**Kick-off memo: remotely operated tracked work vehicle with slewing arm and rotating cutter-grapple**

Civil-protection agencies and nuclear site operators need to clear debris and survey ground where nobody may go. Each orders a single vehicle to its own fit-out. We expect two orders a year. The operator works by radio or satellite, and nobody rides during a mission.

**Work**
- Handle 1,000 kg at 7.5 m from the slewing axis.
- Work up to 50° to each side of straight ahead, and on side slopes of 10°.
- Turn the grapple without limit, and cut 10 mm reinforcing bar and loose cable.

**Travel**
- 25 km/h on roads, and a 50% slope.
- Mean ground pressure below 100 kPa, and 300 mm clear under the hull.
- No more than 35 t and 4.0 m wide over everything, for the low-loader and the site gates.

**Conditions**
- Falling masonry, dust, and repeated wash-down after contamination. No water may stay in the hull.
- A technician must be able to get in under cover to service the electronics, and to see out with the vehicle shut.

**Customer equipment**
- 24 V supply from 6T batteries, 286 x 267 x 230 mm.
- Satellite terminal of 55 kg with a 620 mm round flange and four M12 threads on a 560 mm circle. It needs a view of the sky.

**Safety**
- A stop button, a stop command or loss of the stop radio's signal must halt the tracks and hold the arm where it is.

We are a heavy plate and machining shop. We have no spring-making plant, and two vehicles a year will not carry large press dies or foundry patterns.

---

**What the brief turns into**

I plan on 30 t, or 294 kN. Three cases size most of the vehicle:
- The loaded arm at full reach puts about 248 kNm on the slewing axis (estimate).
- A 50% slope needs 294 x 0.447 = 132 kN, plus about 13 kN of rolling resistance.
- A wheel driven up to its stop at speed loads the suspension.

**1. Offset the turret to make room for a cab**

The electronics need a closed room with a door. I put it front right, behind a wall 800 mm right of the centre line. The slewing axis stands 400 mm left of centre. On the centre line, the platform's front corner, about 950 mm from the axis, would cut through that wall when the arm turns right.

Full rotation would gain little, because behind the turret lie 5.3 m of hull, with a roof higher than the boom foot. With a range of ±60°, plain hoses can pass through the middle of the ring, with no rotary union there.

**2. Six wheels a side on long tracks**

Six stations at 810 mm pitch give 4.05 m on the ground. With 440 mm tracks the pressure is 294 / (2 x 4.05 x 0.44) = 83 kPa.

**3. Springs as long as the hull is wide**

Each wheel hangs on a 330 mm trailing arm with a torsion bar across the whole hull. The left stations stand 140 mm behind the right ones, so that the bars pass each other. The wheel rises 159 mm to a steel stop, and meets a rubber buffer first.

- A 56 mm bar gives 0.68 kNm a degree. At 46° of twist it carries 31.3 kNm, or about 900 N/mm² in shear. DIN 2091 allows 1,020 for a peened and preset bar.
- Two half-length bars of the same rate would be about 47 mm thick, and sheared with 900 x (56/47)³ = 1,520 N/mm². They fail.
- Upsetting, hardening, peening and presetting go outside.
- At the stop the wheel presses with 31.3 / 0.327 = 96 kN. That bends the hollow trunnion (110 outside, 86 bore) with 96,000 x 339 / 81,900 = 397 N/mm², against a yield of 550 for 42CrMo4 bar over 100 mm thick. The blow on the stop adds to this and has to be worked out, as has the bars' fatigue life.

**4. Gears for the tracks, oil for the arm**

Pure hydrostatic drive loses. Each side would have to cover 73 kN of pull and 6.9 m/s, a corner power of about 500 kW. A 440 kW diesel with a geared cross-drive transmission needs no such oversizing.

- Pull: 30 kNm at each sprocket gives 2 x 30 / 0.294 = 204 kN, against 145 needed.
- Speed: 1,620°/s at a radius of 0.294 m is 30 km/h.
- Half shafts with two gear couplings and a sliding spline take up the welded hull's misalignment.

**5. A ring that a welded hull can carry**

A ball slewing ring lies between two seats that are faced after welding. Below it, a 1,066 mm pedestal stands on the deck, carried by a frame, two girders and the left tub side.

- At the boom's peak of 410 kNm, the worst of the sixteen M20 bolts sees 4 x 410 / (16 x 0.99) = 104 kN, below its preload of about 160.
- The swing drive gives 33 kNm. On a slope it lifts 248 kNm across 7.6°, and no more.

**6. Arm joints against their loads**

Boom and stick are welded boxes of S355. The boom has 20 mm webs and 25 mm flanges. Its worst section, near the knee, sees about 120 N/mm² (estimate, to be tested with strain gauges). Its welds still need a fatigue sum.

| Joint | Drive | Gives, kNm | Needs, kNm |
|---|---|---|---|
| Boom, full reach | two 105 mm cylinders | 370 | about 240 |
| Boom, worst end of stroke | same | 211 | 145 |
| Stick, worst end | one 135 mm cylinder | 83 | 69 |
| Tool pitch, worst end | one 115 mm cylinder | 31 | 29 |
| Tool roll | motor, 14:60 gear | 6.2 | 5.7 |

The boom figure follows from 2 x 277 kN x 0.67 m at 320 bar. Its foot, knee and elbow pins are 80 mm. The foot's two bushes carry 606,000 / (2 x 80 x 80) = 47 N/mm². Most other arm pins are 65 mm.

**7. A grapple that also shears**

The tool turns on its own small slewing ring. A rotary union with a slip ring feeds it, so it turns without end. One cylinder gives the upper jaw 80 kNm, and a tie rod hands half to the lower jaw.

Ground blades shear in two pairs near the pivots. A 10 mm bar needs 2 x 78.5 mm² x 440 = 69 kN. The far end of the blades, 430 mm out, still has 40 / 0.43 = 93 kN.

**8. Keeping water and rubble out**

The hull is 20 mm S355, which takes M16 cover threads directly. Each of the floor's seven bays has a drain valve with a flap. The cab door opening is 650 x 975 mm. A visor and two periscopes give the view out.

**9. Stopping without a controller**

Two buttons and the stop radio act on two contactors in series. When these drop, the fuel shuts off, the clutches open, the spring brakes close and the cylinders' valves lock.

**How it is made, at two a year**
- Hull, turret, arm and jaws: laser-, plasma- or flame-cut plate, folded or rolled where needed, then welded. Castings would need patterns. The arm's bearing bores and the ring seats are finished after welding.
- Pins: 42CrMo4, turned, induction-hardened and ground.
- Bushes: phosphor bronze, turned.
- Wheel discs: spun, because one former serves 24 places.
- Tyres and pads: compression-moulded, since one simple mould serves 48 tyres a year and another 344 pads. Each pad is moulded on a steel backing that bolts into its shoe.
- Bought: engine, transmission, final drives, track chains, slewing rings, cylinders, pumps, valves, wheel bearings and sensors.
- Pipes and hoses: steel pipes in clamps along the boom and stick, with free hose loops at boom foot, elbow and wrist.

**Order of assembly and service**
1. Weld the hull, finish its seats and paint it.
2. Fit bushes, arms, bars and wheels with the hull on stands. The bar's splines of 36 and 40 teeth set the wind-up in whole degrees.
3. Lower tanks, transmission and engine through the roof and deck openings, and bring the electronics in by the door.
4. Fit final drives and sprockets, and close the tracks.
5. Bolt on the slewing ring and turret, then pin on the boom, stick and tool.
6. Add sensors and covers, fill, bleed and calibrate.

In service, pads change singly, blades can be reground and re-shimmed, and the arm's pins, except the fixed knee pin, have grease nipples.

**Check against the brief**

| Target | Verdict |
|---|---|
| 1,000 kg at 7.5 m | Reach met: 8.5 m to the grip point. Boom and stick met by calculation. Tool pitch and roll are too close to call: their needs must be recalculated with the tool's real weight and friction, then tested under load |
| 50° each side | Left met, range 60°. Right missed in part: beyond 45° the controller keeps the boom up to clear visor and lamps. In the model the lowered arm still passes both by 60 mm at 50°, so this limit must start there instead; the gap is to be checked on the vehicle |
| 10° side slope | Missed at full reach: 7.6°. At 10° the reach must come in until the arm asks 190 kNm. Full reach needs 248 x 0.174 = 43 kNm, plus the ring's friction and the torque to start the arm. The swing drive must be changed to give all of it, and the ring's teeth checked for the load. Tipping, with the loaded arm out downhill, isn't shown yet and must be calculated |
| Endless roll | Met: no stop, and fed through rotary union and slip ring |
| 10 mm bar, cable | Bar met by calculation; loose cable to be tested |
| 25 km/h | Met: 30 |
| 50% slope | Pull met; grip to be tested |
| 100 kPa | Met: 83 |
| 300 mm clear | Met: 336 under the road arms' eyes |
| 35 t | Met on the 30 t estimate; to be weighed |
| 4.0 m wide | Met: 3.58 from tail camera bracket to side stop button |
| Falling masonry, dust | To be tested; most covers and the cab door are 10 mm, half the hull's plate, and the roof's cameras and satellite terminal stand unguarded. The buyer must first say what falls, and how far, so that both can be checked |
| Wash-down, no standing water | To be tested |
| Cab access and view | Door met; the aisle past the electronics, about 400 mm wide, and the view are to be tested |
| 6T batteries, 24 V | Footprint met: four, in series pairs, 267 mm wide at 290 mm pitch. The case is drawn 205 mm high; if the brief's 230 leaves out the posts, the straps must be raised |
| Satellite terminal | Mounting met: 620 mm flange, four M12 bolts on a 560 mm circle; sky view past the raised arm to be tested |
| Stop and hold | To be tested |

**Trade-offs**
- Tool pitch and roll have under 10% in hand. If weight or friction uses that up, they need a larger cylinder and motor.
- The swing's steel stops have no buffer, so the controller must brake ahead of them. Each stop must get a buffer that catches the loaded arm if the controller fails; its energy has to be worked out.
- The tracks have no recoil spring. The load that rubble caught in a track puts on the idler cranks and their screws is still to be found.
- The jaws' tie rod has 1 mm of play each side and no thrust washers.
- The wheel hubs are slow to machine, and the large plates keep square cut edges. Those within reach of hands must be ground round before painting, which adds hours to each hull.
- Ratings of bought units need checking against their data sheets before ordering.

**Swing and cut edges: not ready for release**

The four changes called for above, three around the swing and one on the plates, aren't yet in the model that follows. All four hold up its release, and so do the sums still open.

design.py (build123d, millimetres) builds the pieces and their assembly, and ends with product, the parts list, where each made piece names the folder of its shop programs. Its other words: bodies: what moves as one, the first standing still; joins: how the copies of a body hold; joints: a tree, each at 0 in the pose drawn; stops: copies that meet at the end of a range; loops: pins that close a linkage; couples: gears, screws, belts and cables; springs: their two ends; cables: drawn only; order: each copy with the way it comes from, and how far; show: about six seconds of the product at work; bends: pressed aside as the other moves; yearly: how many are made in a year; spec: the ratings, loads, sizes and flows of such a product; drives: what moves each axis; tools: tool points with their payload. Part 1 of 8:

FILE: design.py
"""Remotely operated tracked work vehicle with a slewing arm and a rotating cutter-grapple.

x points forward, y to the vehicle's left; the origin lies on the ground under the middle of the road wheels.
The turret, arm and tool are sized in the arm's own plane: r out from the swing axis, w across, z up.
"""
from math import acos, atan2, cos, degrees, dist, hypot, pi, radians, sin, tan

from build123d import *


# ======================================================================== Sketching and placing
UP = (Align.CENTER, Align.CENTER, Align.MIN)
FLIP = Rot(180, 0, 0)


def polar(radius, angle, about=(0, 0)):
    return about[0] + radius * cos(radians(angle)), about[1] + radius * sin(radians(angle))


def bearing(a, b):
    """The direction from a to b, in degrees."""
    return degrees(atan2(b[1] - a[1], b[0] - a[0]))


def pitch_circle(diameter, count, first=0, about=(0, 0)):
    return [polar(diameter / 2, first + 360 * k / count, about) for k in range(count)]


def grid(us, vs):
    return [(u, v) for u in us for v in vs]


def spaced(first, last, count):
    return [first + (last - first) * k / (count - 1) for k in range(count)]


def rim_of(length, width, along, across_count, about=(0, 0)):
    """Places round a rectangle."""
    us, vs = spaced(-length / 2, length / 2, along), spaced(-width / 2, width / 2, across_count)
    return shifted(grid(us, (vs[0], vs[-1])) + grid((us[0], us[-1]), vs[1:-1]), about)


def shifted(points, by):
    return [(u + by[0], v + by[1], *rest) for u, v, *rest in points]


def mirrored(points):
    """Half an outline, completed about the v axis."""
    return [*points, *((-u, v, *rest) for u, v, *rest in reversed(points))]


def rounded_edges(corners, closed=True):
    """Lines through corners (u, v); a third number rounds that corner."""
    points, ends = [Vector(*c[:2]) for c in corners], []
    for k, (p, corner) in enumerate(zip(points, corners)):
        if len(corner) < 3 or not corner[2]:
            ends.append((p, None, p))
            continue
        a, b = (points[k - 1] - p).normalized(), (points[(k + 1) % len(points)] - p).normalized()
        half = acos(a.dot(b)) / 2
        ends.append((p + a * (corner[2] / tan(half)), p + (a + b).normalized() * (corner[2] / sin(half) - corner[2]), p + b * (corner[2] / tan(half))))
    edges = []
    for k, (first, middle, last) in enumerate(ends):
        if middle is not None:
            edges.append(Edge.make_three_point_arc(first, middle, last))
        if closed or k < len(ends) - 1:
            edges.append(Edge.make_line(last, ends[(k + 1) % len(ends)][0]))
    return edges


def outline(*corners, mode=Mode.ADD):
    add(Face(Wire(rounded_edges(corners))), mode=mode)


def wraps(circles):
    """For a band laid anticlockwise round circles (u, v, radius): each with the angle at which the band leaves it."""
    circles = [(*c, 0)[:3] for c in circles]
    return [(a, bearing(a, b) - degrees(acos((a[2] - b[2]) / dist(a[:2], b[:2])))) for a, b in zip(circles, circles[1:] + circles[:1])]


def around(*circles):
    """The face inside such a band: an ear round its pin. A negative radius is a hollow, none a corner."""
    band, edges = wraps(circles), []
    for k, (circle, leaves) in enumerate(band):
        arrives, following = band[k - 1][1], band[(k + 1) % len(band)][0]
        turn = (leaves - arrives) % 360 if circle[2] > 0 else -((arrives - leaves) % 360)
        if circle[2]:
            edges.append(Edge.make_three_point_arc(*(polar(circle[2], arrives + turn * f, circle) for f in (0, 0.5, 1))))
        edges.append(Edge.make_line(polar(circle[2], leaves, circle), polar(following[2], leaves, following)))
    add(Face(Wire(edges)))


def beside(path, gap):
    """The path that runs gap to the left of this one; its bends stay concentric."""
    out = []
    for k, corner in enumerate(path):
        before = bearing(path[k - 1], corner) if k else bearing(corner, path[1])
        turn = (bearing(corner, path[k + 1]) - before + 180) % 360 - 180 if k < len(path) - 1 else 0
        point = polar(gap / cos(radians(turn / 2)), before + turn / 2 + 90, corner)
        out.append((*point, corner[2] - gap * (1 if turn > 0 else -1)) if len(corner) > 2 else point)
    return out


def strip(path, thickness):
    """The section of a folded plate, which lies to the left of its path."""
    outline(*path, *reversed(beside(path, thickness)))


def holes(diameter, points=((0, 0),)):
    with Locations(*[p[:2] for p in points]):
        Circle(diameter / 2, mode=Mode.SUBTRACT)


def tube_seats(diameter, points):
    """Holes for tube as it is sold: it lies on their lower edge, and the weld fills what its tolerance leaves."""
    holes(diameter + TUBE_GAP, shifted(points, (0, TUBE_GAP / 2)))


def windows(length, width, radius, points=((0, 0),)):
    with Locations(*points):
        RectangleRounded(length, width, radius, mode=Mode.SUBTRACT)


def drill(diameter, depth, places):
    """Holes down from places (u, v, z), or along the -z of Locations."""
    with Locations(*places):
        Cylinder(diameter / 2, depth, align=(Align.CENTER, Align.CENTER, Align.MAX), mode=Mode.SUBTRACT)


def tap(diameter, depth, places):
    """Blind threads, with the core hole three pitches deeper."""
    drill(diameter, depth, places)
    drill(TAP_DRILL[diameter], depth + 3 * PITCH[diameter], places)


def block(x0, x1, y0, y1, z0, z1, mode=Mode.ADD):
    with Locations((x0, y0, z0)):
        Box(x1 - x0, y1 - y0, z1 - z0, align=Align.MIN, mode=mode)


def round_bar(diameter, length, *places, mode=Mode.ADD):
    """Cylinders that stand on places."""
    with Locations(*(places or [(0, 0, 0)])):
        Cylinder(diameter / 2, length, align=UP, mode=mode)


def involute_teeth(module, teeth, tip, root, backlash):
    """Teeth of 20 degrees on a core, the first on +u; tip and root in modules from the pitch circle."""
    pitch = module * teeth / 2
    base = pitch * cos(radians(20))
    unwound = lambda r: degrees(tan(acos(min(base / r, 1))) - acos(min(base / r, 1)))
    half = lambda r: 90 / teeth - degrees(backlash / 2 / pitch) + unwound(pitch) - unwound(r)
    low, top = pitch - root * module, pitch + tip * module
    radii, edges = spaced(max(base, low), top, 3), []
    for middle in (360 * k / teeth for k in range(teeth)):
        rise, fall = ([polar(r, middle + way * half(r)) for r in radii] for way in (-1, 1))
        feet = [polar(low, middle + angle) for angle in (-half(low), half(low), 360 / teeth - half(low))]
        edges += [Edge.make_three_point_arc(*rise), Edge.make_line(rise[2], fall[2]), Edge.make_three_point_arc(*fall[::-1]), Edge.make_line(*feet[1:])]
        if low < base:
            edges += [Edge.make_line(feet[0], rise[0]), Edge.make_line(fall[0], feet[1])]
    return Face(Wire(edges))


def spline(module, teeth):
    return involute_teeth(module, teeth, 1, 1.25, SPLINE_PLAY)


def splined_hole(module, teeth):
    return involute_teeth(module, teeth, 1.25, 0.9, 0)


def facing(origin, z_way, x_way=None):
    x_way = x_way or ((0, 1, 0) if z_way[0] else (1, 0, 0))
    return Location(Plane(origin, x_dir=x_way, z_dir=z_way))


def side(y, x=0, z=0):
    """An upright plate drawn in (x, z); its thickness runs from y toward -y."""
    return facing((x, y, z), (0, -1, 0))


def both_sides(inner, thickness, x=0, z=0):
    """A pair of such plates, right and left, from inner outward."""
    return [side(-inner, x, z), side(inner + thickness, x, z)]


def front(x, y=0, z=0):
    """An upright plate drawn in (y, z); its thickness runs forward from x."""
    return facing((x, y, z), (1, 0, 0))


def across(point, y, way=None):
    """A round piece at point (x, z), its own z pointing outboard from y."""
    return facing((point[0], y, point[1]), (0, way or (1 if y > 0 else -1), 0))


def aimed(a, b, y=0):
    """A piece at a (x, z) with its own z toward b and its own y across."""
    angle = radians(bearing(a, b))
    return facing((a[0], y, a[1]), (cos(angle), 0, sin(angle)), (sin(angle), 0, -cos(angle)))


def facet(corners):
    """The plane of a hull plate's inner face; its corners run anticlockwise from outside."""
    a, b, c = (Vector(p) for p in corners[:3])
    return Plane(a, x_dir=b - a, z_dir=(b - a).cross(c - a))


def laid_flat(corners):
    return [tuple(facet(corners).to_local_coords(Vector(p)))[:2] for p in corners]


def on(places, points=((0, 0),), z=0):
    """Locations at points (u, v), z above each of places."""
    return [place * Pos(*p[:2], z) for place in places for p in points]


def at_height(points, z):
    return [(*p[:2], z) for p in points]


def copies(piece, places):
    return [place * piece for place in places]


# ======================================================================== Standard parts
PITCH = {3: 0.5, 4: 0.7, 6: 1, 8: 1.25, 10: 1.5, 12: 1.75, 16: 2, 20: 2.5, 24: 3, 33: 2, 36: 3}  # M33 and M36 are fine threads
TAP_DRILL = {3: 2.5, 4: 3.3, 6: 5, 8: 6.8, 10: 8.5, 12: 10.2, 16: 14, 20: 17.5, 24: 21, 33: 31, 36: 33}
CLEAR = {3: 3.4, 4: 4.5, 6: 6.6, 8: 9, 10: 11, 12: 13.5, 16: 17.5, 20: 22, 24: 26, 36: 39}
HEX_HEAD = {8: (13, 5.3), 10: (16, 6.4), 12: (18, 7.5), 16: (24, 10), 20: (30, 12.5), 24: (36, 15), 36: (55, 22.5)}  # ISO 4017: across flats, height
CAP_HEAD = {3: (5.5, 2.5), 4: (7, 3), 6: (10, 5), 8: (13, 6), 10: (16, 8), 12: (18, 10), 16: (24, 14)}  # ISO 4762: diameter, key
NUT_HEIGHT = {8: 6.8, 12: 10.8, 16: 14.8, 24: 21.5, 36: 31}  # ISO 4032
WELD_GAP = 0.3  # of a turned or rolled piece in its plate
TUBE_GAP = 2  # of unmachined tube in its plate
SLIP = 0.1  # of a pilot in its bored seat
NECK_PLAY = 0.5  # of a gearbox's neck in its laser-cut hole; two dowels then locate it
SPLINE_PLAY = 0.05
DOWEL, DOWEL_LENGTH, DRIVE_DOWEL = 25, 60, 20  # ISO 2338
DOWEL_REACH, DOWEL_PRESS, DOWEL_PLAY = 20, 0.02, 0.04
SHOULDER = 25  # of the dampers' ISO 7379 screws
NIPPLE, PIN_NIPPLE, DRAIN = 10, 16, 33  # threads of the grease nipples, and of the drain plugs and valves
DUST_SEAL, LIP_SQUEEZE = (5, 4), 0.6  # section, and how far the lip is pressed by its pin
PRESS = 0.08  # interference of bushes, trunnions and spindles
RUN = 0.15  # running clearance, off the pin
PLAY = 1  # side play of each pin joint
LEAD = 1  # lead-in chamfers
DRILL_POINT = 0.3  # of its diameter, at 118 degrees

# ======================================================================== Hull
ARMOUR = 20  # plate thickness
HALF_WIDTH = 1600
TUB = 1000  # inner half width of the lower hull
BELLY, SPONSON, DECK, BROW, KNUCKLE, ROOF = 400, 1120, 1400, 1765, 1930, 2640
TAIL, ROOF_REAR, BULKHEAD, CAB_FRONT = -3350, -1730, 0, 2500
TAIL_TOP = 2150
CAB_WALL = -800
TUMBLEHOME = 160  # the upper sides lean in by this
ROOF_CORNER, GLACIS_TOP = 1150, (1750, -1120)
TOE, NOSE_TOP = 2420, 2530
SIDE_IN, CEILING, FLOOR = HALF_WIDTH - ARMOUR, ROOF - ARMOUR, BELLY + ARMOUR
EAVE = SIDE_IN - TUMBLEHOME
LEAN = atan2(TUMBLEHOME, CEILING - KNUCKLE)
UPPER_HEIGHT = hypot(TUMBLEHOME, CEILING - KNUCKLE)
TAIL_EAVE = SIDE_IN - (TAIL_TOP - KNUCKLE) * tan(LEAN)
NOSE_RAKE = atan2(NOSE_TOP - TOE, DECK - ARMOUR - FLOOR)
HULL_SECTION = [(TUB, FLOOR), (TUB, SPONSON + ARMOUR), (SIDE_IN, SPONSON + ARMOUR), (SIDE_IN, KNUCKLE)]
_brow = (CAB_FRONT - ARMOUR, -SIDE_IN, BROW)
_rise = (KNUCKLE - BROW) / (CEILING - BROW)
_slant = (GLACIS_TOP[0] - ROOF_CORNER) / (GLACIS_TOP[1] + EAVE)
KNUCKLE_END = _brow[0] + _rise * (ROOF_CORNER - TUMBLEHOME * _slant - _brow[0])
CAB_CORNER = [_brow, (*GLACIS_TOP, CEILING), (ROOF_CORNER, -EAVE, CEILING), (KNUCKLE_END, -SIDE_IN, KNUCKLE)]
GLACIS = [_brow, (_brow[0], CAB_WALL, BROW), (GLACIS_TOP[0], CAB_WALL, CEILING), (*GLACIS_TOP, CEILING)]
REAR_SLOPE = [(TAIL + ARMOUR, TAIL_EAVE, TAIL_TOP), (TAIL + ARMOUR, -TAIL_EAVE, TAIL_TOP), (ROOF_REAR, -EAVE, CEILING), (ROOF_REAR, EAVE, CEILING)]
FRAME_X, FRAME_THICK, GIRDER_Y, GIRDER_Z, GIRDER_WIDTH = 1260, 30, (-20, 913), 1270, 80  # under the turret
FRAME_WINDOW = (540, GIRDER_Z + 5, 100)  # its head: half width, height and corner radius
TUB_RISE = {-1: 2300, 1: FRAME_X}  # ahead of here each tub side stands up to the deck; the left one carries the turret
HORN = [(2895, 670), (2905, 1190)]
HORN_WIDTH = 115
DOZER_BOSS = (2735, 900)
MUDGUARD = [(CAB_FRONT, DECK - 8), (2950, 1200, 20), (3070, 1085, 20), (3115, 1020)]
MUDGUARD_WIDTH, GUARD_SHEET = 440, 5
FLAP_LENGTH, FLAP_SHEET = 175, 8
FLAP_BOLTS = grid((-160, 0, 160), (0,))
REAR_SKIRT = [(-3450, 900, 20), (-2800, 900, 20), (-2400, 1110, 20), (-2400, 1180, 10), (-3350, 1180, 10)]
SKIRT_BOLTS = grid(spaced(-3280, -2460, 3), (1158,))

# Covers: centre, size and bolts. Their openings are COVER_LAP smaller all round.
# Bolted covers and periscopes are bedded on liquid gasket, which is left out
COVER, COVER_LAP = 10, 70
SIDE_COVER_AT, SIDE_COVER = (-710, 1540), (1380, 620)
SIDE_COVER_BOLTS = rim_of(1310, 550, 7, 4)
SIDE_PLUGS = grid((-350, 130, 500), (-155,))
SIDE_PORT = (-1640, 1510)
UPPER_COVER_AT, UPPER_COVER = (-845, 340), (1210, 560)
UPPER_COVER_BOLTS = rim_of(1140, 490, 4, 2)
ENGINE_COVER_AT, ENGINE_COVER = (-870, 0), (1640, 1500)
ENGINE_COVER_BOLTS = rim_of(1570, 1430, 4, 3)
DECK_COVER_AT, DECK_COVER = (670, 50), (1220, 1620)
DECK_COVER_BOLTS = rim_of(1150, 1550, 3, 4)
NOSE_COVERS_AT, NOSE_COVER = grid((-700, 700), (185,)), (410, 290)
NOSE_COVER_BOLTS = rim_of(350, 230, 3, 2)
TAIL_COVERS_AT, TAIL_COVER = grid((-790, 790), (870,)), (410, 290)  # hand holes behind the idlers' lock bolts and nipples
TAIL_COVER_BOLTS = rim_of(350, 230, 2, 2)
RECESS_AT, RECESS, RECESS_DEPTH = (0, 760), (460, 320), 60
RECESS_DOOR = (330, 270)
RECESS_DOOR_BOLTS = grid(spaced(-140, 140, 4), (-110,)) + grid((-140, 140), (110,))
NOSE_BOX_AT, NOSE_BOX = 275, (660, 260, 165)
TOW_EYE, TOW_SPREAD = (2630, 465), 265
STEP_BAR = (120, 60, 6)
DOOR_X, DOOR_SILL, DOOR_HEAD = (90, 880), 1420, 620  # the head is measured up the slope
DOOR_GAP, DOOR_SEAL, SEAL_INSET = 6, (20, 9), 25  # the shut door squeezes its sponge seal by a third
DOOR_MIDDLE, DOOR_FACE = sum(DOOR_X) / 2, HALF_WIDTH + DOOR_GAP + COVER
DRIP_RAIL, DRIP_RAIL_UP = (850, 30, 5), DOOR_HEAD + 20
HINGE_RADIUS, HINGE_HALF, HINGE_Z, DOOR_OPENING = 14, 80, (1650, 1970), 120
HINGE_AXIS = (DOOR_X[1] + HINGE_RADIUS + 2, -HALF_WIDTH - DOOR_GAP - HINGE_RADIUS)
LATCH_AT, LATCH_BODY, LATCH_SQUARE, LATCH_CAM = (210, 1825), 40, 14, (70, 32, 8)
CAM_LAND, CAM_RAMP = 4, 15
LATCH_DEPTH = COVER + DOOR_GAP + ARMOUR
BLANKING_BOLTS = [(-3090, 1340), (-2835, 1340), (-2320, 1835)]
APRON_BOLTS = grid((-1530, -1270), (1565,))
SIDE_BOSSES = grid((-3100, -2850), (1790,))
DRAINS = grid((-3200, -850, -200, 640, 1520, 1900, 2250), (0,))  # one in each bay of the floor
RAIL, RAIL_UP, RAIL_LENGTH, RAIL_RISE = 16, 225, 520, 65
EXHAUST_AT, EXHAUST = (-2850, 120), (760, 190)
EXHAUST_BOLTS = rim_of(710, 140, 2, 2)
COWL, COWL_WINDOW, COWL_DRAIN = 40, (640, 120), 20
EXHAUST_LINE, STUB_WALL, STUB_LENGTH, STUB_PROUD = 100, 3, 200, 32  # two level stubs lead the gas through the armour into the cowl
EXHAUST_STUBS, EXHAUST_CLAMP = shifted(grid((110, -110), (0,)), EXHAUST_AT), 60
HEAT_SHIELD, SHIELD_Z, SHIELD_SHEET = (620, 580, 32), 1895, 3  # between the exhaust and the right fuel tank
LOUVRE_PITCH = 50

# ======================================================================== Running gear
SIDES = (-1, 1)  # right, left
TRACK_Y, TRACK_WIDTH = 1375, 440
PAD_DEPTH, SHOE_DEPTH = 45, 35  # from the pins to the ground, and to the wheels' path
SHOE_BACK = 22  # from the pins to the pad's seat
BACKING, BACKING_CORNER, BACKING_THICK, BACKING_SUNK, POCKET_PLAY = (96, 254), 12, 12, 8, 0.5  # each pad's steel backing lies in a pocket of its shoe
SHOE_BOLT, SHOE_BOLTS, SHOE_RECESS = (12, 45), grid((0,), (-42, 42)), 28  # from the wheels' side, sunk with room for a socket between guide horn and tyres
SHOE_BOLT_SEAT = BACKING_THICK - BACKING_SUNK - SHOE_BOLT[1]  # from the pad's seat
CONNECTOR = (96, 44, 45)  # length, thickness, width
GUIDE_HORN = 46  # between discs 60 apart: the track wanders by 7 each way
LINKS = 86
WHEEL_RADIUS, WHEEL_PITCH, STATIONS = 330, 810, 6
AXLE_Z = PAD_DEPTH + SHOE_DEPTH + WHEEL_RADIUS
STAGGER = 140  # the left stations stand so far behind the right ones, for their torsion bars to pass
SETBACK = {-1: 0, 1: STAGGER}
ROAD_WHEELS = {s: [(WHEEL_PITCH * ((STATIONS - 1) / 2 - k) - SETBACK[s], AXLE_Z) for k in range(STATIONS)] for s in SIDES}
SPROCKET, SPROCKET_RADIUS, SPROCKET_TEETH = (2720, 720), 294, 12
IDLER, IDLER_RADIUS = (-2900, 690), 255
ROLLER_RADIUS, ROLLER_PITCH, ROLLER_MIDDLE = 100, 2 * WHEEL_PITCH, {-1: -50, 1: -150}  # the wheels rise between them
_track_top = bearing(IDLER, SPROCKET) + 90 + degrees(sin((SPROCKET_RADIUS - IDLER_RADIUS - SHOE_DEPTH) / dist(IDLER, SPROCKET)))
_roller_line = polar(IDLER_RADIUS - ROLLER_RADIUS, _track_top, IDLER)
ROLLERS = {s: [(x, _roller_line[1] + (x - _roller_line[0]) * tan(radians(_track_top - 90))) for x in (ROLLER_MIDDLE[s] + ROLLER_PITCH * k for k in (1, 0, -1))] for s in SIDES}
ROLLER_BOLTS = pitch_circle(130, 3, 90)
TRACK_WRAP = {s: [(*SPROCKET, SPROCKET_RADIUS), (*IDLER, IDLER_RADIUS + SHOE_DEPTH), *((*ROAD_WHEELS[s][k], WHEEL_RADIUS + SHOE_DEPTH) for k in (-1, 0))] for s in SIDES}

# Wheels and hubs, measured outboard from the track's centre
DISC, TYRE, TYRE_FROM, RIM_WIDTH = 14, 27, 52, 170
HUB_PILOT, HUB_FLANGE, CAP_FACE = 170, 280, DISC + 12
WHEEL_BOLTS = pitch_circle(240, 8, 22.5)
BEARING_BORE, BEARING_OUTSIDE, BEARING_WIDTH = 80, 140, 100  # double-row taper roller unit
CUP_PRESS, CIRCLIP, HUB_END = 0.04, (144, 4, 4.15), BEARING_WIDTH / 2 + 10  # DIN 472: groove, thickness, groove's width
SPINDLE_THREAD, TRUNNION_THREAD = 75, 105  # for KM15 and KM21 locknuts

# Trailing arms on torsion bars that cross the whole hull
ARM_LENGTH, ARM_DROOP, BUMP = 330, 20, 28  # 159 of wheel travel to the steel stop
ARM_INNER, ARM_THICK, ARM_EYE, ARM_HUB = 1085, 60, 74, 105
ARM_PIVOTS = {s: [polar(ARM_LENGTH, ARM_DROOP, wheel) for wheel in ROAD_WHEELS[s]] for s in SIDES}
HOUSING_SEAT, HOUSING_LENGTH, HOUSING_BORE, HOUSING_COLLAR, GREASE_AT = 170, 220, 130, 186, -24
TRUNNION, TRUNNION_BORE, SPINDLE, SPINDLE_SEAT = 110, 86, 100, 90
BUSH_FLANGE, WELD_LAND = 6, 12
HOUSING_FACE = ARM_INNER - WELD_LAND - PLAY - BUSH_FLANGE
TRUNNION_SHOULDER = HOUSING_FACE - HOUSING_LENGTH - BUSH_FLANGE - 0.5
TRUNNION_END = ARM_INNER + ARM_THICK + WELD_LAND
ARM_SPLINE = (4, 36)  # module, teeth
# Wind-up. A bar gives 0.68 kNm a degree, which is 2.2 kN at its wheel. Its two splines, of 10 and 9 degrees a tooth, are a vernier:
# it goes in with its arm hanging any whole number of degrees low, and is wound by that much at the height drawn. From the front, that is
# 18, 17, 17, 15, 3 and 2 degrees on the right and 18, 17, 15, 3, 2 and 2 on the left, which carries the nose-heavy 29 t level.
# At the stop, 46 degrees shear the shank with 900 N/mm2; DIN 2091 allows a shot-peened and preset bar 1020.
TORSION_BAR, INNER_SPLINE, OUTER_SPLINE, BAR_HEADS, ANCHOR = 56, (2, 36), (2, 40), (70, 60), 100
TORSION_LENGTH = TUB + TRUNNION_END - 1
BAR_TAPER, BAR_BLEND = 15, 90  # DIN 2091: each head runs into the shank by a cone and a radius
BAR_CAP_SCREWS = grid((0,), (-55, 55))
# The arm meets its rubber buffer 4 degrees before the steel stop, at which the dampers still have 12 of their stroke left.
BUMP_POINTS = {s: shifted([polar(ARM_LENGTH, 180 + ARM_DROOP - BUMP, pivot) for pivot in ARM_PIVOTS[s]], (0, ARM_EYE)) for s in SIDES}
BUMP_STOP, STOP_AHEAD = (ARM_INNER + ARM_THICK - TUB - ARMOUR, 80, 25), 5  # reach at foot and head, thickness; its front face, from the spindle
BUFFER, BUFFER_AHEAD, BUFFER_SEAT = (75, 50), 60, 28  # its place, from the top of the arm at the stop
BUFFER_BRACKET = (100, 135, 25)
# Where no wall across the hull stands near a station, a rib on its anchor hands the wheel's moment to the sponson
RIBBED, RIB_AT, RIB = (2, 4, 5), 35, (50, 110, 40)  # its place, from the anchored bar; depth at the head, height of the full depth, thickness
ANCHOR_TOP, RIB_RELIEF = 68, (40, 70, 15)

# Dampers lean back from the spindles of the first and last stations, between arm and hull
DAMPED, DAMPER_LEAN = (0, STATIONS - 1), (-370, 640)
DAMPER_FEET = {s: [ROAD_WHEELS[s][k] for k in DAMPED] for s in SIDES}
DAMPER_TOPS = {s: shifted(DAMPER_FEET[s], DAMPER_LEAN) for s in SIDES}
DAMPER_EYE, DAMPER_SEAT, DAMPER_BOSS = 40, 20, (60, 80)
DAMPER_FLOOR, DAMPER_PISTON, DAMPER_SHORTEST, DAMPER_STROKE = 60, 30, 585, 270

# Each idler hangs on a crank of its own, which a screw pushes back; the whole take-up is 200 of track, for links of 154
CRANK_THROW, CRANK_INNER, CRANK_THICK, CRANK_EYE, CRANK_SEAT, TAKE_UP = 180, 1045, 100, 110, 130, 52
IDLER_PIVOT = (IDLER[0], IDLER[1] + CRANK_THROW)
CRANK_SHAFT, CRANK_REACH, CRANK_LOCK, LOCK_GROOVE = 140, 340, -290, (120, 26)
IDLER_HOUSING, IDLER_HOUSING_LENGTH, IDLER_HOUSING_FACE, IDLER_BEAM = 200, 400, CRANK_INNER - WELD_LAND, (194, 154)
TENSION_BLOCK, TENSION_AT, TENSION_THREAD, TENSION_GAP = (100, 120, 150), (55, 0), 70, TAKE_UP + 8
TENSION_SCREW, TENSION_LENGTH = 36, 300
TENSION_BEAM = (160, 120, 10)

# Final drives and sprockets
DRIVE_INPUT, DRIVE_NECK, NECK_LENGTH = (2150, 930), 240, 60
DRIVE_BOLTS = [(-100, 255), (-250, 280), (-480, 370), (-625, 360), (-625, 60), (-470, -10), (-300, -80), (135, 130)]
DRIVE_FLANGE, CASE_DOWELS = 25, [(-380, 140), (80, -30)]
DRUM, DRUM_WALL, DRUM_WEB, DRUM_PILOT = 324, 16, 25, 120
DRUM_BOLTS, DRIVE_PINS = pitch_circle(220, 12), pitch_circle(165, 4, 15)
RING_THICK, RING_CLEAR = 30, 8  # the rings stand so far back on the end connectors, clear of a wandering track's shoes
RING_BOLTS = pitch_circle(420, 6, 15)
RING_FACE = TRACK_WIDTH / 2 - CONNECTOR[2] + RING_CLEAR

BEAM_HEIGHT, FOOT_SPREAD, FOOT = 160, 600, 30
CROSS_BEAM, BEAM_TOP = (120, BEAM_HEIGHT, 16), FLOOR + BEAM_HEIGHT
ENGINE_FEET, TRANSMISSION_FEET = [-1310, -400], [1760, 2040]
CRANK_Z = 930
FLYWHEEL_FACE, INPUT_FACE = -150, 1290  # SAE 1 flywheel housing
SHAFT_FLANGE, SHAFT_BOLTS, SHAFT_SPIGOT = 225, pitch_circle(196, 8, 22.5), (140, 4)  # DIN 225 cardan flange
COMPANION, INPUT_STEM, OUTPUT_STEM = 28, 200, 80
TRANSMISSION_HALF = 520
HALF_SHAFT = (TRANSMISSION_HALF + COMPANION + 2, TUB + ARMOUR - NECK_LENGTH - COMPANION - 2)
STARTER_AT, FUEL_STOP, BRAKE_VALVE = (-360, 800), (-960, -360, 1010), (1660, -380, 1100)
STEERING_AT, STEERING_SHAFT = (1720, -370, 780), 50  # on the transmission's rear face
STEERING_SPIGOT, STEERING_BOLTS, STEERING_FLANGE = 180, pitch_circle(224, 4, 45), 25  # ISO 3019-2 four-bolt flange
PUMP_AT, PUMP_FACE = (440, 810), -330
PUMP_BOLTS = pitch_circle(181, 2, 90)  # SAE C two-bolt flange, spigot 127
COOLER_Z = 1600
COOLER_BOLTS = grid((-630, 630), (-330, 330))
GEAR_OIL_PORTS, COOLER_PORTS, OIL_PORT = [(-300, 1020), (-400, 980)], grid((-520,), (-150, -300)), (60, 50)  # for the transmission's oil, DN32
SPONSON_Y, FUEL_TANK_X, OIL_TANK_X, BATTERY_X = 1300, -2500, -950, -800
TANK, TANK_SHEET = (1300, 440, 600), 4
TANK_BOLTS = grid((-685, 685), (-175, 175))
TANK_FILLER, TANK_OUTLET, TANK_RETURN, TANK_DRAIN = (450, 0), (-100, 70), (100, 480), (60, 36)
HAND_HOLE_AT, HAND_HOLE, HATCH_RING, HATCH_BOLTS = (-350, 0), 220, (300, 20), pitch_circle(260, 6)
FILTER_PORT = (0, -120, 70)
FILLER, FILLER_STUB, SUCTION = 70, 60, 76
BATTERY, BATTERY_POSTS, TRAY = (267, 286, 205), grid((-90, 90), (105,)), 20  # NATO 6T
BATTERIES_AT = grid(spaced(-435, 435, 4), (0,))
BATTERY_BOLTS = grid((-630, 630), (0,))
# Rack and power box hang on the cab wall and leave the door and an aisle free: the box faces the door, and the rack's sockets look aft at it.
RACK_AT, RACK = (1300, 1820), (520, 700, 320)
RACK_BOLTS = grid((-285, 285), (-300, 300))
RACK_ROWS, RACK_COLUMNS = spaced(-270, 270, 7), (80, 140, 200)
POWER_BOX_AT, POWER_BOX = (DOOR_MIDDLE, 2100), (380, 300, 240)
POWER_BOX_BOLTS = grid((-215, 215), (-110, 110))
GLAND_COLUMNS, GLAND_ROWS, SOCKET = spaced(-140, 140, 6), (50, 110, 170), (36, 25)
SWITCH_AT, SWITCH, SWITCH_BOLTS = (-1300, 1600), (200, 160, 110), grid((-125, 125), (-45, 45))  # on the bulkhead, over the batteries
SWITCH_KNOB = 70  # it stands through the bulkhead, just inside the cab door
CABLE_HOLE = 30
CAB_CABLES, BULKHEAD_CABLES, CABLE_WINDOW = (900, -900), (-900, 1560), (240, 110, 50)
TAIL_CABLE, SHELF_CABLE = (-1400, 1880), (900, 2480)
LEFT_LAMP_CABLE, RIGHT_LAMP_CABLE = (2380, 1390), (-1400, 1700)
FUEL_FILLERS = [(TAIL_EAVE - s * SPONSON_Y, 1240) for s in SIDES]  # on the rear slope, over the tanks
ROOF_CABLES = [(830, -1185), (110, -1040)]

# ======================================================================== Turret
SWING_AXIS, SWING_POSE, SWING_RANGE = (1950, 400), -20, 60
PEDESTAL, PEDESTAL_TOP = 1066, 1490
RING_SEAT, PLATFORM, PLATFORM_THICK = 1530, 1700, 40
TURRET_FLOOR = PLATFORM + PLATFORM_THICK
# The slewing ring lies between two seats, which are faced after welding, flat to 0.15. Each keeps a raw rim inside, by which it is held
FACING, SEAT_RIM, SEAT_SCREWS = 5, 40, 8
LOWER_SEAT, UPPER_SEAT = (1220, 1060, RING_SEAT - PEDESTAL_TOP), (1100, 890, 20)  # the faced ring's two diameters, and its thickness
RING_TOP = PLATFORM - UPPER_SEAT[2]
RACE, RING_OUTSIDE, RING_HEIGHT = 1080, 1210, 85
SWING_MODULE, SWING_TEETH, SWING_PINION_TEETH = 10, 88, 16
SWING_PINION = (SWING_AXIS[0] - SWING_MODULE * (SWING_TEETH - SWING_PINION_TEETH) / 2, SWING_AXIS[1])
OUTER_RING_BOLTS, INNER_RING_BOLTS = pitch_circle(1150, 24, 7.5), pitch_circle(990, 16, 11.25)
INNER_RING_THREADS = [polar(hypot(*bolt), bearing((0, 0), bolt) + SWING_POSE) for bolt in INNER_RING_BOLTS]
OUTER_DOWELS, INNER_DOWELS = pitch_circle(1150, 2), pitch_circle(990, 2)
SWING_DRIVE_BODY, SWING_DRIVE_FLANGE, SWING_DRIVE_BOLTS, SWING_DRIVE_DOWELS = 220, 290, pitch_circle(256, 12, 15), pitch_circle(256, 2, 90)
STOP_LUG_AT, STOP_RADIUS, STOP_LUG, SWING_STOP = 140, 640, (100, 40), (60, 120, 80)
HOSE_WAY = 300
CHEEK_TAIL, CHEEK_HOLLOW, CHEEK_HOSES, CHEEK_HOLE = (-620, 1860), (-110, 2290, -200), (-280, 1850), 130  # the cheeks span the whole ring
REAR_TIE = -555
GUARD_RADIUS, GUARD_ARC, GUARD_PLUG = 640, (-170, 5), (-41, 70)
BOX_SHEET, BOX_TOP, BOX_INNER = 5, 2490, 320
VALVE_BOX = dict(r=(-420, 180), flange=160, section=[(BOX_INNER, TURRET_FLOOR), (BOX_INNER, BOX_TOP - 5, 10), (675, BOX_TOP - 5, 10), (920, 2135, 10), (920, TURRET_FLOOR)])
DRIVER_BOX = dict(r=(-420, 345), flange=80, section=[(-640, TURRET_FLOOR), (-640, 2110, 10), (-560, BOX_TOP - 5, 10), (-BOX_INNER, BOX_TOP - 5, 10), (-BOX_INNER, TURRET_FLOOR)])
HOOD_SEAM = 2120
VALVE_AT, VALVE_BOLTS = (-160, 700), grid((-190, 190), (-135, 135))
CASE_AT, CASE, CASE_WALL = (-480, 1960), (270, 210, 60), 12  # deep enough for the boards' upright plugs and their wires
CASE_POCKET = (CASE[0] - 38, CASE[1] - 38, 10)
SEAL_LINE, SEAL_CORD, SEAL_GROOVE = (CASE[0] - 28, CASE[1] - 28, 15), 3, (4, 2.3)  # the lid squeezes the cord by 23%
CASE_SCREWS, LID_SCREWS = grid((0,), (-70, 70)), rim_of(CASE[0] - 14, CASE[1] - 14, 3, 2)
BOARD, BOARDS_AT = (100, 150, 1.6), grid((-55, 55), (0,))
BOARD_HOLES, SPACER = grid((-44, 44), (-69, 69)), 10
LID_GLANDS = grid((-62, 62), (-45, 45))
POST_AT, POST_TOP, SCANNER_POST = (470, -450), 2380, (150, 120, 10)

# ======================================================================== Arm: pin centres (r, z) as it stands
BOOM_FOOT, KNEE, ELBOW, WRIST = (250, 2300), (1890, 3410), (5070, 2595), (5350, 840)
LIFT_BASE, STICK_BASE, STICK_HEAD, TOOL_BASE = (750, 1830), (2730, 3590), (5040, 3240), (5405, 2915)
LINK_PIVOT, LINK_KNEE, TOOL_EAR = (5335, 1130), (5660, 790), (5340, 430)
BOOM_RANGE, STICK_RANGE, PITCH_RANGE, JAW_OPENING = (-42, 58), (-68, 45), (-26, 134), 50
BIG_PIN, PIN, BUSH_WALL = 80, 65, 7.5
BIG_BOSS, MID_BOSS, BOSS = 150, 130, 120
PIN_HEAD, TIE_BUSH = 14, PIN + 10
PIN_RECESS, GREASE_OUTLET = (32, 26), 190  # the recess shields the nipple; the outlet lies no further from the head
EYE_WIDTH, LUG = 90, 30
LUG_INNER = EYE_WIDTH / 2 + PLAY
CHEEK_INNER = 195
LIFT_W = CHEEK_INNER + LUG + PLAY + EYE_WIDTH / 2
BOOM_HALF, LAND = 170, 10  # LAND: the webs stand beyond the flanges, for the fillet welds
BOOM_WEB, FLANGE = 20, 25  # plate thicknesses
BAFFLE, BOOM_END = (264, 10), (142, 12)  # height and thickness
BOOM_BACK = [(165, 2415), (1878, 3690, 900), (4560, 2848)]
BOOM_BELLY = [(4560, 2652), (1926, 3180, 1000), (345, 2195)]
BOOM_HEEL = 105  # the webs run on past the flanges, round the foot boss
FORK_RING = 25
BOOM_LUG_RUN = (560, 960)  # along the boom's back, from the knee
STICK_HALF, STICK_WEB, STICK_FLANGE = 130, 12, 20  # plate thicknesses
STICK_CAP, CAP_BEND = 2800, 4 * STICK_FLANGE
STICK_FRONT = [(5452, 945), (5320, 2300, 600), (5290, STICK_CAP, CAP_BEND), (4900, STICK_CAP)]
STICK_BACK = [(4884, STICK_CAP - STICK_FLANGE), (4852, 2480, 300), (5258, 945)]
EAR_INNER, LINK_INNER, LINK_THICK = 138, 172, 25
LINK_GRIP = 2 * (LINK_INNER + LINK_THICK)
H_PLATE_INNER = 70
# Cylinders: outside, bore, rod, base pin, rod pin, base pin to the gland's face, shortest pin spacing, stroke
LIFT_CYLINDER = (128, 105, 70, PIN, BIG_PIN, 1310, 1470, 1050)
STICK_CYLINDER = (154, 135, 80, PIN, PIN, 1600, 1935, 1090)
TOOL_CYLINDER = (132, 115, 70, PIN, BIG_PIN, 1165, 1335, 870)
JAW_CYLINDER = (150, 125, 80, PIN, PIN, 520, 615, 200)
BARREL_FLOOR, PISTON = 115, 55
# DN25 hoses feed lift, stick and tool cylinders: 240 l/min at 8 m/s. Each pump has a DN19 hose: 130 l/min at 7.6 m/s.
MAIN_HOSE, PUMP_HOSE = 38, 32
VALVE_BLOCK, CYLINDER_PORTS, CYLINDER_PIPE = (170, 290, 38, 56), (205, 255), 30  # along the barrel from and to, half width, height
PIPE, PIPE_WALL, PIPE_GAP, CLAMP_HALF, CLAMP_POST = 25, 4, 56, 27, 40
UNION_NUT, PIPE_STAGGER = 46, 100  # ISO 8434-1 25S, M36 x 2; one pipe of each pair is shorter, for the spanner
BOOM_PIPE_RUN, HOSE_END, EAR_UNION = (330, 2400), 80, (65, 48)  # how far the fittings reach
BOOM_PIPES_W = 132
BOOM_CLAMPS = [(0, 560), (0, 1350), (1, 620), (1, 1560), (1, 2200)]  # leg of the boom's back, and distance along it
CABLE_EYES, CABLE_EYE, CABLE_EYE_DROP = (760, 1650, 2480), (80, 36), 30  # on the right web, along the second leg
STICK_PIPE = [(5250, 2330), (5300, 1870, 150), (5195, 1600)]  # between the two pipes
STICK_CLAMPS = (180, 370)
BOOM_LAMP, BOOM_CAMERA = (2420, 3320), (2960, 3150)
HOOD_RADIUS, HOOD_WIDTH, HOOD_SHEET, HOOD_SKIRT, HOOD_WRAP = 140, 250, 3, 195, 205
SCANNER_SCREWS = pitch_circle(120, 3, 90)
POST_BOLTS, POST_RISE = grid((-40, 40), (-35, -110)), HOOD_SKIRT + 5
STICK_SCANNER, SCANNER_STUB, SCANNER_W = (4455, 2365), (5060, 2150), 265

# ======================================================================== Cutter-grapple
TOOL_Z = 600
TOOL_BASE_FACE, TOOL_DISC = 5000, 30
ROLL_RACE, ROLL_OUTSIDE, ROLL_HEIGHT, ROLL_STACK = 490, 590, 70, 100
ROTOR_FACE = TOOL_BASE_FACE - 2 * TOOL_DISC - ROLL_STACK
ROLL_MODULE, ROLL_TEETH, ROLL_PINION_TEETH = 6, 60, 14
ROLL_PINION = (0, -ROLL_MODULE * (ROLL_TEETH - ROLL_PINION_TEETH) / 2)
ROLL_OUTER_BOLTS = pitch_circle(545, 12)
# The inner ring is bolted wherever the frame plates leave room; their outer fillet welds pass the heads with a leg of 6
ROLL_INNER_BOLTS = [polar(220, middle + angle) for middle in (0, 180) for angle in spaced(-10, 10, 3) + spaced(50, 130, 9)]
ROLL_MOTOR_BOLTS, UNION_BOLTS = pitch_circle(172, 2), pitch_circle(116, 2)
UNION_STEM, UNION_SLEEVE, UNION_FLATS, UNION_LENGTH = 40, 80, 70, 275
UNION_PORT, UNION_PORT_AT = (21, 14), 220  # G1/2, one in each flat, 60 in front of the rotor plate
UPPER_PIVOT, LOWER_PIVOT = (4190, 770), (4190, 430)

JAW_LEVER, JAW_BASE = (4345, 925), (4680, 190)
UPPER_CRANK, LOWER_CRANK = polar(120, -20, UPPER_PIVOT), polar(120, 110, LOWER_PIVOT)
BRIDGE, BRIDGE_AT = (120, 30), 30
UPPER_TUBE, LOWER_TUBE, JAW_TUBES = (3985, 702), (3650, 485), (127, 89)
TINE_INNER, TINE_THICK, LOWER_JAW_INNER, LOWER_JAW_THICK, BLADE = 210, 50, 103, 40, 25
JAW_TUBE_BORES, JAW_TUBE_LENGTHS = (87, 65), (2 * (TINE_INNER + TINE_THICK + LAND), 2 * (LOWER_JAW_INNER + LOWER_JAW_THICK + LAND))
GRIP_POINT, PAYLOAD = (3400, 560), 1000  # the payload in kg
# Four ground blades shear in pairs. Shims set their gap, and a shim pack at each side of each jaw leaves it 0.1 of float
BLADE_LAND, BLADE_BEVEL, BLADE_GROUND, BLADE_GAP = 2, 60, 24.8, 0.4
BLADE_SPAN, BLADE_BOLTS = (3760, 4040, 500, 595), grid((3810, 3900, 3990), (540,))
BLADE_MIDDLE, BLADE_LENGTH = sum(BLADE_SPAN[:2]) / 2, BLADE_SPAN[1] - BLADE_SPAN[0]
BLADE_SEAT = (35, 60, 50)  # its ends, its bed, and how far it reaches up the blade
UPPER_BLADE, UPPER_BLADE_SCREWS, COUNTERSINK = (610, 530), grid(spaced(-105, 105, 4), (578,)), 27.5  # back and edge; for ISO 10642 M12
CARRIER, JAW_SHIM = (100, 60), 0.95
BLADE_SHIM = round(LOWER_JAW_INNER - 2 * BLADE_GROUND - BLADE_GAP - CARRIER[0] / 2, 2)

# ======================================================================== Sensors, lamps and aerials
HEAD_AXES = [(1275, -1185, 2960), (1130, -285, 2960)]  # tilt axes of the two scanner heads
HEAD_WIDTH, STAND_TOP, CHEEK = 232, 3190, 15
HEAD_SEAM, HEAD_APERTURES = 155, [(-35, 20), (35, 20), (-35, -22)]
STAND_HEELS = (-700, -330)
SERVO_BOLTS, STUB_SCREWS = pitch_circle(190, 4, 45), pitch_circle(64, 2)
TILT_RANGE, PAN_RANGE, CAMERA_TILT = 40, 170, 60
PAN_AT, CAMERA_Z, CAMERA_SPREAD = (935, -1185), 3540, 195
UNIT_BOLTS, CAMERA_SCREW = pitch_circle(170, 4, 45), (90, 0)
CONE_SCANNER_X = 990
SHELF = (770, 1160, -130)
PLINTH_Y, PLINTH_X, PLINTH_HEIGHT = (-1350, -890), (-250, 520), 150
LEG_FEET, LEG_RAKE, MAST_TOP = (-110, 420), 42, 3270
MAST_PLINTH, MAST_LEG = (100, PLINTH_HEIGHT, 5), (80, 60, 4)
RADOME_AT, RADOME_BOLTS, RADOME_FLANGE = (-60, -1040), pitch_circle(560, 4, 45), 16
BEACON_AT = (380, -1160)
PERISCOPE_BOLTS = grid((-108, 108), (0,))
PERISCOPE_SHANK = (168, 56, ARMOUR + 150)  # it hangs through a slot in the roof, with the lower prism
PERISCOPES = [Pos(x, y, ROOF) * Rot(0, 0, turn) for x, y, turn in ((1690, -930, -90), (1575, -1142, -153))]
VISOR_Y, VISOR_WIDTH, VISOR_FRONT, VISOR_Z = -1035, 440, 2400, (2150, 2330)
GLACIS_SLOPE = atan2(CEILING - BROW, CAB_FRONT - ARMOUR - GLACIS_TOP[0])
VISOR_AT, VISOR_BOSS = (VISOR_Y + SIDE_IN, 590), (2310, 2260)
VISOR_PAD, VISOR_PAD_Z = (160, 22, 15), 2193
LAMP_SIZE, LAMP_FRONT = (380, 215, 170), 2720  # width, height, depth
LAMP_Y, LAMP_Z = (-1400, 1400), (1825, 1465)
HEADLAMP, INDICATOR = (70, 118), (-100, 75)  # in the right cluster; the left is its mirror image
MARKER_LAMP = (-45, -80)  # under the left cluster
TAIL_CAMERA = (-1770, 1945)
REAR_CAMERA, REAR_CAMERA_DIP, REAR_CABLE = (0, 2060), 35, (-150, 2060)  # it sees the ground from the tracks' ends back
STOP_BUTTON, SIDE_STOP_BUTTON = (-1000, 1400), (300, 1260)  # on the tail and the left side
AERIALS = [(-3250, -1440), (-3250, -650)]
AERIAL_CABLES = [(TAIL_EAVE - y, x - TAIL - ARMOUR + 6) for x, y in AERIALS]  # on the rear slope


# ======================================================================== Standard parts
def make_bolt(size, length):
    flats, height = HEX_HEAD[size]
    with BuildPart() as p:
        with BuildSketch():
            RegularPolygon(flats / 2, 6, major_radius=False)
        extrude(amount=height)
        round_bar(size, length, (0, 0, -length))
    return p.part


def make_cap_screw(size, length):
    head, key = CAP_HEAD[size]
    with BuildPart() as p:
        round_bar(head, size)
        round_bar(size, length, (0, 0, -length))
        with BuildSketch(Plane.XY.offset(size)):
            RegularPolygon(key / 2, 6, major_radius=False)
        extrude(amount=-0.55 * size, mode=Mode.SUBTRACT)
    return p.part


def make_countersunk_screw(size, length):
    """ISO 10642; its length includes the head."""
    head = 2.24 * size
    with BuildPart() as p:
        with BuildSketch(Plane.XZ):
            outline((0, -length), (size / 2, -length), (size / 2, (size - head) / 2), (head / 2, 0), (0, 0))
        revolve(axis=Axis.Z)
        with BuildSketch():
            RegularPolygon(size / 3, 6, major_radius=False)
        extrude(amount=-0.36 * size, mode=Mode.SUBTRACT)
    return p.part


def make_nut(size):
    with BuildPart() as p:
        with BuildSketch():
            RegularPolygon(HEX_HEAD[size][0] / 2, 6, major_radius=False)
            holes(size)
        extrude(amount=NUT_HEIGHT[size])
    return p.part


def make_thin_nut():
    with BuildPart() as p:
        with BuildSketch():
            RegularPolygon(HEX_HEAD[24][0] / 2, 6, major_radius=False)
            holes(24)
        extrude(amount=12)
    return p.part


def make_dowel(diameter, length):
    with BuildPart() as p:
        round_bar(diameter, length)
        chamfer(p.edges().filter_by(GeomType.CIRCLE), 2.5)
    return p.part


def make_grease_nipple(thread):
    with BuildPart() as p:
        with BuildSketch(Plane.XZ):
            outline((0, -7), (thread / 2, -7), (thread / 2, 4), (2.5, 5), (2.5, 9), (3.25, 10.5), (2, 13), (0, 13))
        revolve(axis=Axis.Z)
        with BuildSketch():
            RegularPolygon(thread / 2 + 0.5, 6, major_radius=False)
        extrude(amount=4)
    return p.part


def make_drain_plug():
    """DIN 910."""
    with BuildPart() as p:
        round_bar(DRAIN, 16, (0, 0, -16))
        round_bar(39, 5)
        with BuildSketch():
            RegularPolygon(13.5, 6, major_radius=False)
        extrude(amount=16)
    return p.part


def locknut(thread, outside, width):
    with BuildPart() as p:
        with BuildSketch():
            Circle(outside / 2)
            holes(thread)
            with PolarLocations(outside / 2, 4):
                Rectangle(8, 9, mode=Mode.SUBTRACT)
        extrude(amount=width)
    return p.part


def tube(outside, bore, length):
    with BuildPart() as p:
        with BuildSketch():
            Circle(outside / 2)
            holes(bore)
        extrude(amount=length)
    return p.part


def box_tube(width, height, wall, length):
    with BuildPart() as p:
        with BuildSketch():
            RectangleRounded(width, height, 1.5 * wall)
            windows(width - 2 * wall, height - 2 * wall, 0.5 * wall)
        extrude(amount=length / 2, both=True)
    return p.part


def cover(length, width, thickness, bolts, size, corner=30):
    """A bolted cover plate."""
    with BuildPart() as p:
        with BuildSketch():
            RectangleRounded(length, width, corner)
            holes(CLEAR[size], bolts)
        extrude(amount=thickness)
    return p.part


def flanged_bush(bore, seat, flange, length):
    """The flange, above z = 0, is the joint's thrust washer and holds its dust seal. The bore closes to size as the bush is pressed in."""
    r, outer, seal, floor = (bore + PRESS) / 2, (seat + PRESS) / 2, bore / 2 + DUST_SEAL[0], BUSH_FLANGE - DUST_SEAL[1]
    with BuildPart() as p:
        with BuildSketch(Plane.XZ):
            outline((r, -length), (outer - LEAD, -length), (outer, 3 * LEAD - length), (outer, 0), (flange / 2, 0),
                    (flange / 2, BUSH_FLANGE), (seal, BUSH_FLANGE), (seal, floor), (r + LEAD, floor), (r, floor - LEAD))
        revolve(axis=Axis.Z)
    return p.part


def dust_seal(pin):
    """Its lip, at the outer face, lets old grease out."""
    lip, outer, width = pin / 2 - LIP_SQUEEZE, pin / 2 + DUST_SEAL[0] + 0.05, DUST_SEAL[1]
    with BuildPart() as p:
        with BuildSketch(Plane.XZ):
            outline((lip + 2, 0), (outer, 0), (outer, width), (lip, width), (lip, width - 1))
        revolve(axis=Axis.Z)
    return p.part


def shoulder_screw_seat(place):
    drill(SHOULDER, DAMPER_SEAT, [place])
    tap(20, 30, [place * Pos(0, 0, -DAMPER_SEAT)])


# ======================================================================== Hull
def opening(size, centres):
    windows(size[0] - 2 * COVER_LAP, size[1] - 2 * COVER_LAP, 40, centres)


def make_hull_floor():
    with BuildPart() as p:
        with BuildSketch():
            outline((TAIL, -TUB), (TOE, -TUB), (TOE, TUB), (TAIL, TUB))
            holes(DRAIN, DRAINS)
        extrude(amount=ARMOUR)
    return p.part


def make_drain_valve():
    """Rain and wash water run out by themselves; its flap, which keeps mud out, stays undrawn."""
    with BuildPart() as p:
        with BuildSketch():
            RegularPolygon(20.5, 6, major_radius=False)
        extrude(amount=14)
        round_bar(DRAIN, ARMOUR, (0, 0, -ARMOUR))
        drill(24, ARMOUR + 14, [(0, 0, 14)])
    return p.part


def tub_side(s):
    top = SPONSON + ARMOUR
    with BuildPart() as p:
        with BuildSketch():
            outline((TAIL, BELLY), (TOE + 25, BELLY), (TOE + 55, 640, 30), (*HORN[0], 20), (*HORN[1], 20), (NOSE_TOP + 10, DECK - ARMOUR),
                    (TUB_RISE[s], DECK - ARMOUR), (TUB_RISE[s] - 200, top, 100), (TAIL, top))
            holes(HOUSING_SEAT + WELD_GAP, ARM_PIVOTS[s])
            holes(IDLER_HOUSING + WELD_GAP, [IDLER_PIVOT])
            holes(DAMPER_BOSS[0] + WELD_GAP, DAMPER_TOPS[s])
            holes(DRIVE_NECK + NECK_PLAY, [DRIVE_INPUT])
            holes(DRIVE_DOWEL - DOWEL_PRESS, shifted(CASE_DOWELS, SPROCKET))
            holes(20, shifted(DRIVE_BOLTS, SPROCKET))
            holes(16, [hole for roller in ROLLERS[s] for hole in shifted(ROLLER_BOLTS, roller)])
        extrude(amount=ARMOUR)
    return p.part


def make_right_tub_side():
    return tub_side(-1)


def make_left_tub_side():
    return tub_side(1)


def make_turret_frame():
    """The transmission passes through its window, the hoses through its notch."""
    top = DECK - ARMOUR
    with BuildPart() as p:
        with BuildSketch():
            outline((-TUB, FLOOR), (TUB, FLOOR), (TUB, top), (835, top), (835, GIRDER_Z, 20), (690, GIRDER_Z, 20), (690, top), (-TUB, top))
            outline(*mirrored([(675, BEAM_TOP - 10, 20), (675, 660, 50), FRAME_WINDOW]), mode=Mode.SUBTRACT)
        extrude(amount=FRAME_THICK)
    return p.part


def turret_girder(setback):
    """Under the pedestal, from the turret frame to a face so far behind the nose plate."""
    nose = lambda z: (TOE + (z - FLOOR) * tan(NOSE_RAKE) - setback / cos(NOSE_RAKE), z)
    with BuildPart() as p:
        with BuildSketch():
            outline((FRAME_X + FRAME_THICK, GIRDER_Z), nose(GIRDER_Z), nose(DECK - ARMOUR), (FRAME_X + FRAME_THICK, DECK - ARMOUR))
        extrude(amount=GIRDER_WIDTH)
    return p.part


def make_right_girder():
    return turret_girder(RECESS_DEPTH + ARMOUR)


def make_left_girder():
    return turret_girder(0)


def make_nose_plate():
    height = (DECK - ARMOUR - FLOOR) / cos(NOSE_RAKE)
    with BuildPart() as p:
        with BuildSketch():
            outline(*mirrored([(TUB, 0), (TUB, height)]))
            windows(*RECESS, 20, [RECESS_AT])
            opening(NOSE_COVER, NOSE_COVERS_AT)
            holes(16, [hole for at in NOSE_COVERS_AT for hole in shifted(NOSE_COVER_BOLTS, at)])
        extrude(amount=ARMOUR)
    return p.part


def make_tail_plate():
    with BuildPart() as p:
        with BuildSketch():
            outline(*mirrored(HULL_SECTION + [(TAIL_EAVE, TAIL_TOP)]))
            windows(560, 28, 12, grid((-310, 310), [COOLER_Z + LOUVRE_PITCH * k for k in range(-6, 7)]))
            holes(16, shifted(COOLER_BOLTS, (0, COOLER_Z)) + [STOP_BUTTON])
            holes(CABLE_HOLE, [TAIL_CABLE, REAR_CABLE])
            holes(10, shifted(PAD_BOLTS, REAR_CAMERA))
            opening(TAIL_COVER, TAIL_COVERS_AT)
            holes(16, [hole for at in TAIL_COVERS_AT for hole in shifted(TAIL_COVER_BOLTS, at)])
        extrude(amount=ARMOUR)
    return p.part


def make_bulkhead():
    with BuildPart() as p:
        with BuildSketch():
            outline(*mirrored(HULL_SECTION + [(EAVE, CEILING)]))
            windows(1100, 500, 100, [(0, CRANK_Z)])
            windows(CABLE_WINDOW[1], CABLE_WINDOW[0], CABLE_WINDOW[2], [BULKHEAD_CABLES])
            holes(12, shifted(SWITCH_BOLTS, SWITCH_AT))
            holes(SWITCH_KNOB + 2, [SWITCH_AT])
        extrude(amount=ARMOUR)
    return p.part


def sponson_floor(threads):
    with BuildPart() as p:
        with BuildSketch():
            outline((TAIL, TUB + ARMOUR), (CAB_FRONT, TUB + ARMOUR), (CAB_FRONT, SIDE_IN), (TAIL, SIDE_IN))
            holes(12, threads)
        extrude(amount=ARMOUR)
    return p.part


def make_left_sponson():
    return sponson_floor([hole for x in (FUEL_TANK_X, OIL_TANK_X) for hole in shifted(TANK_BOLTS, (x, SPONSON_Y))])


def make_right_sponson():
    return sponson_floor(shifted(TANK_BOLTS, (FUEL_TANK_X, SPONSON_Y)))


def make_sponson_front():
    with BuildPart() as p:
        with BuildSketch():
            Rectangle(SIDE_IN - TUB - ARMOUR, DECK - SPONSON - 2 * ARMOUR)
        extrude(amount=ARMOUR)
    return p.part


def side_fixings():
    opening(SIDE_COVER, [SIDE_COVER_AT])
    holes(16, shifted(SIDE_COVER_BOLTS, SIDE_COVER_AT))
    holes(10, SKIRT_BOLTS)
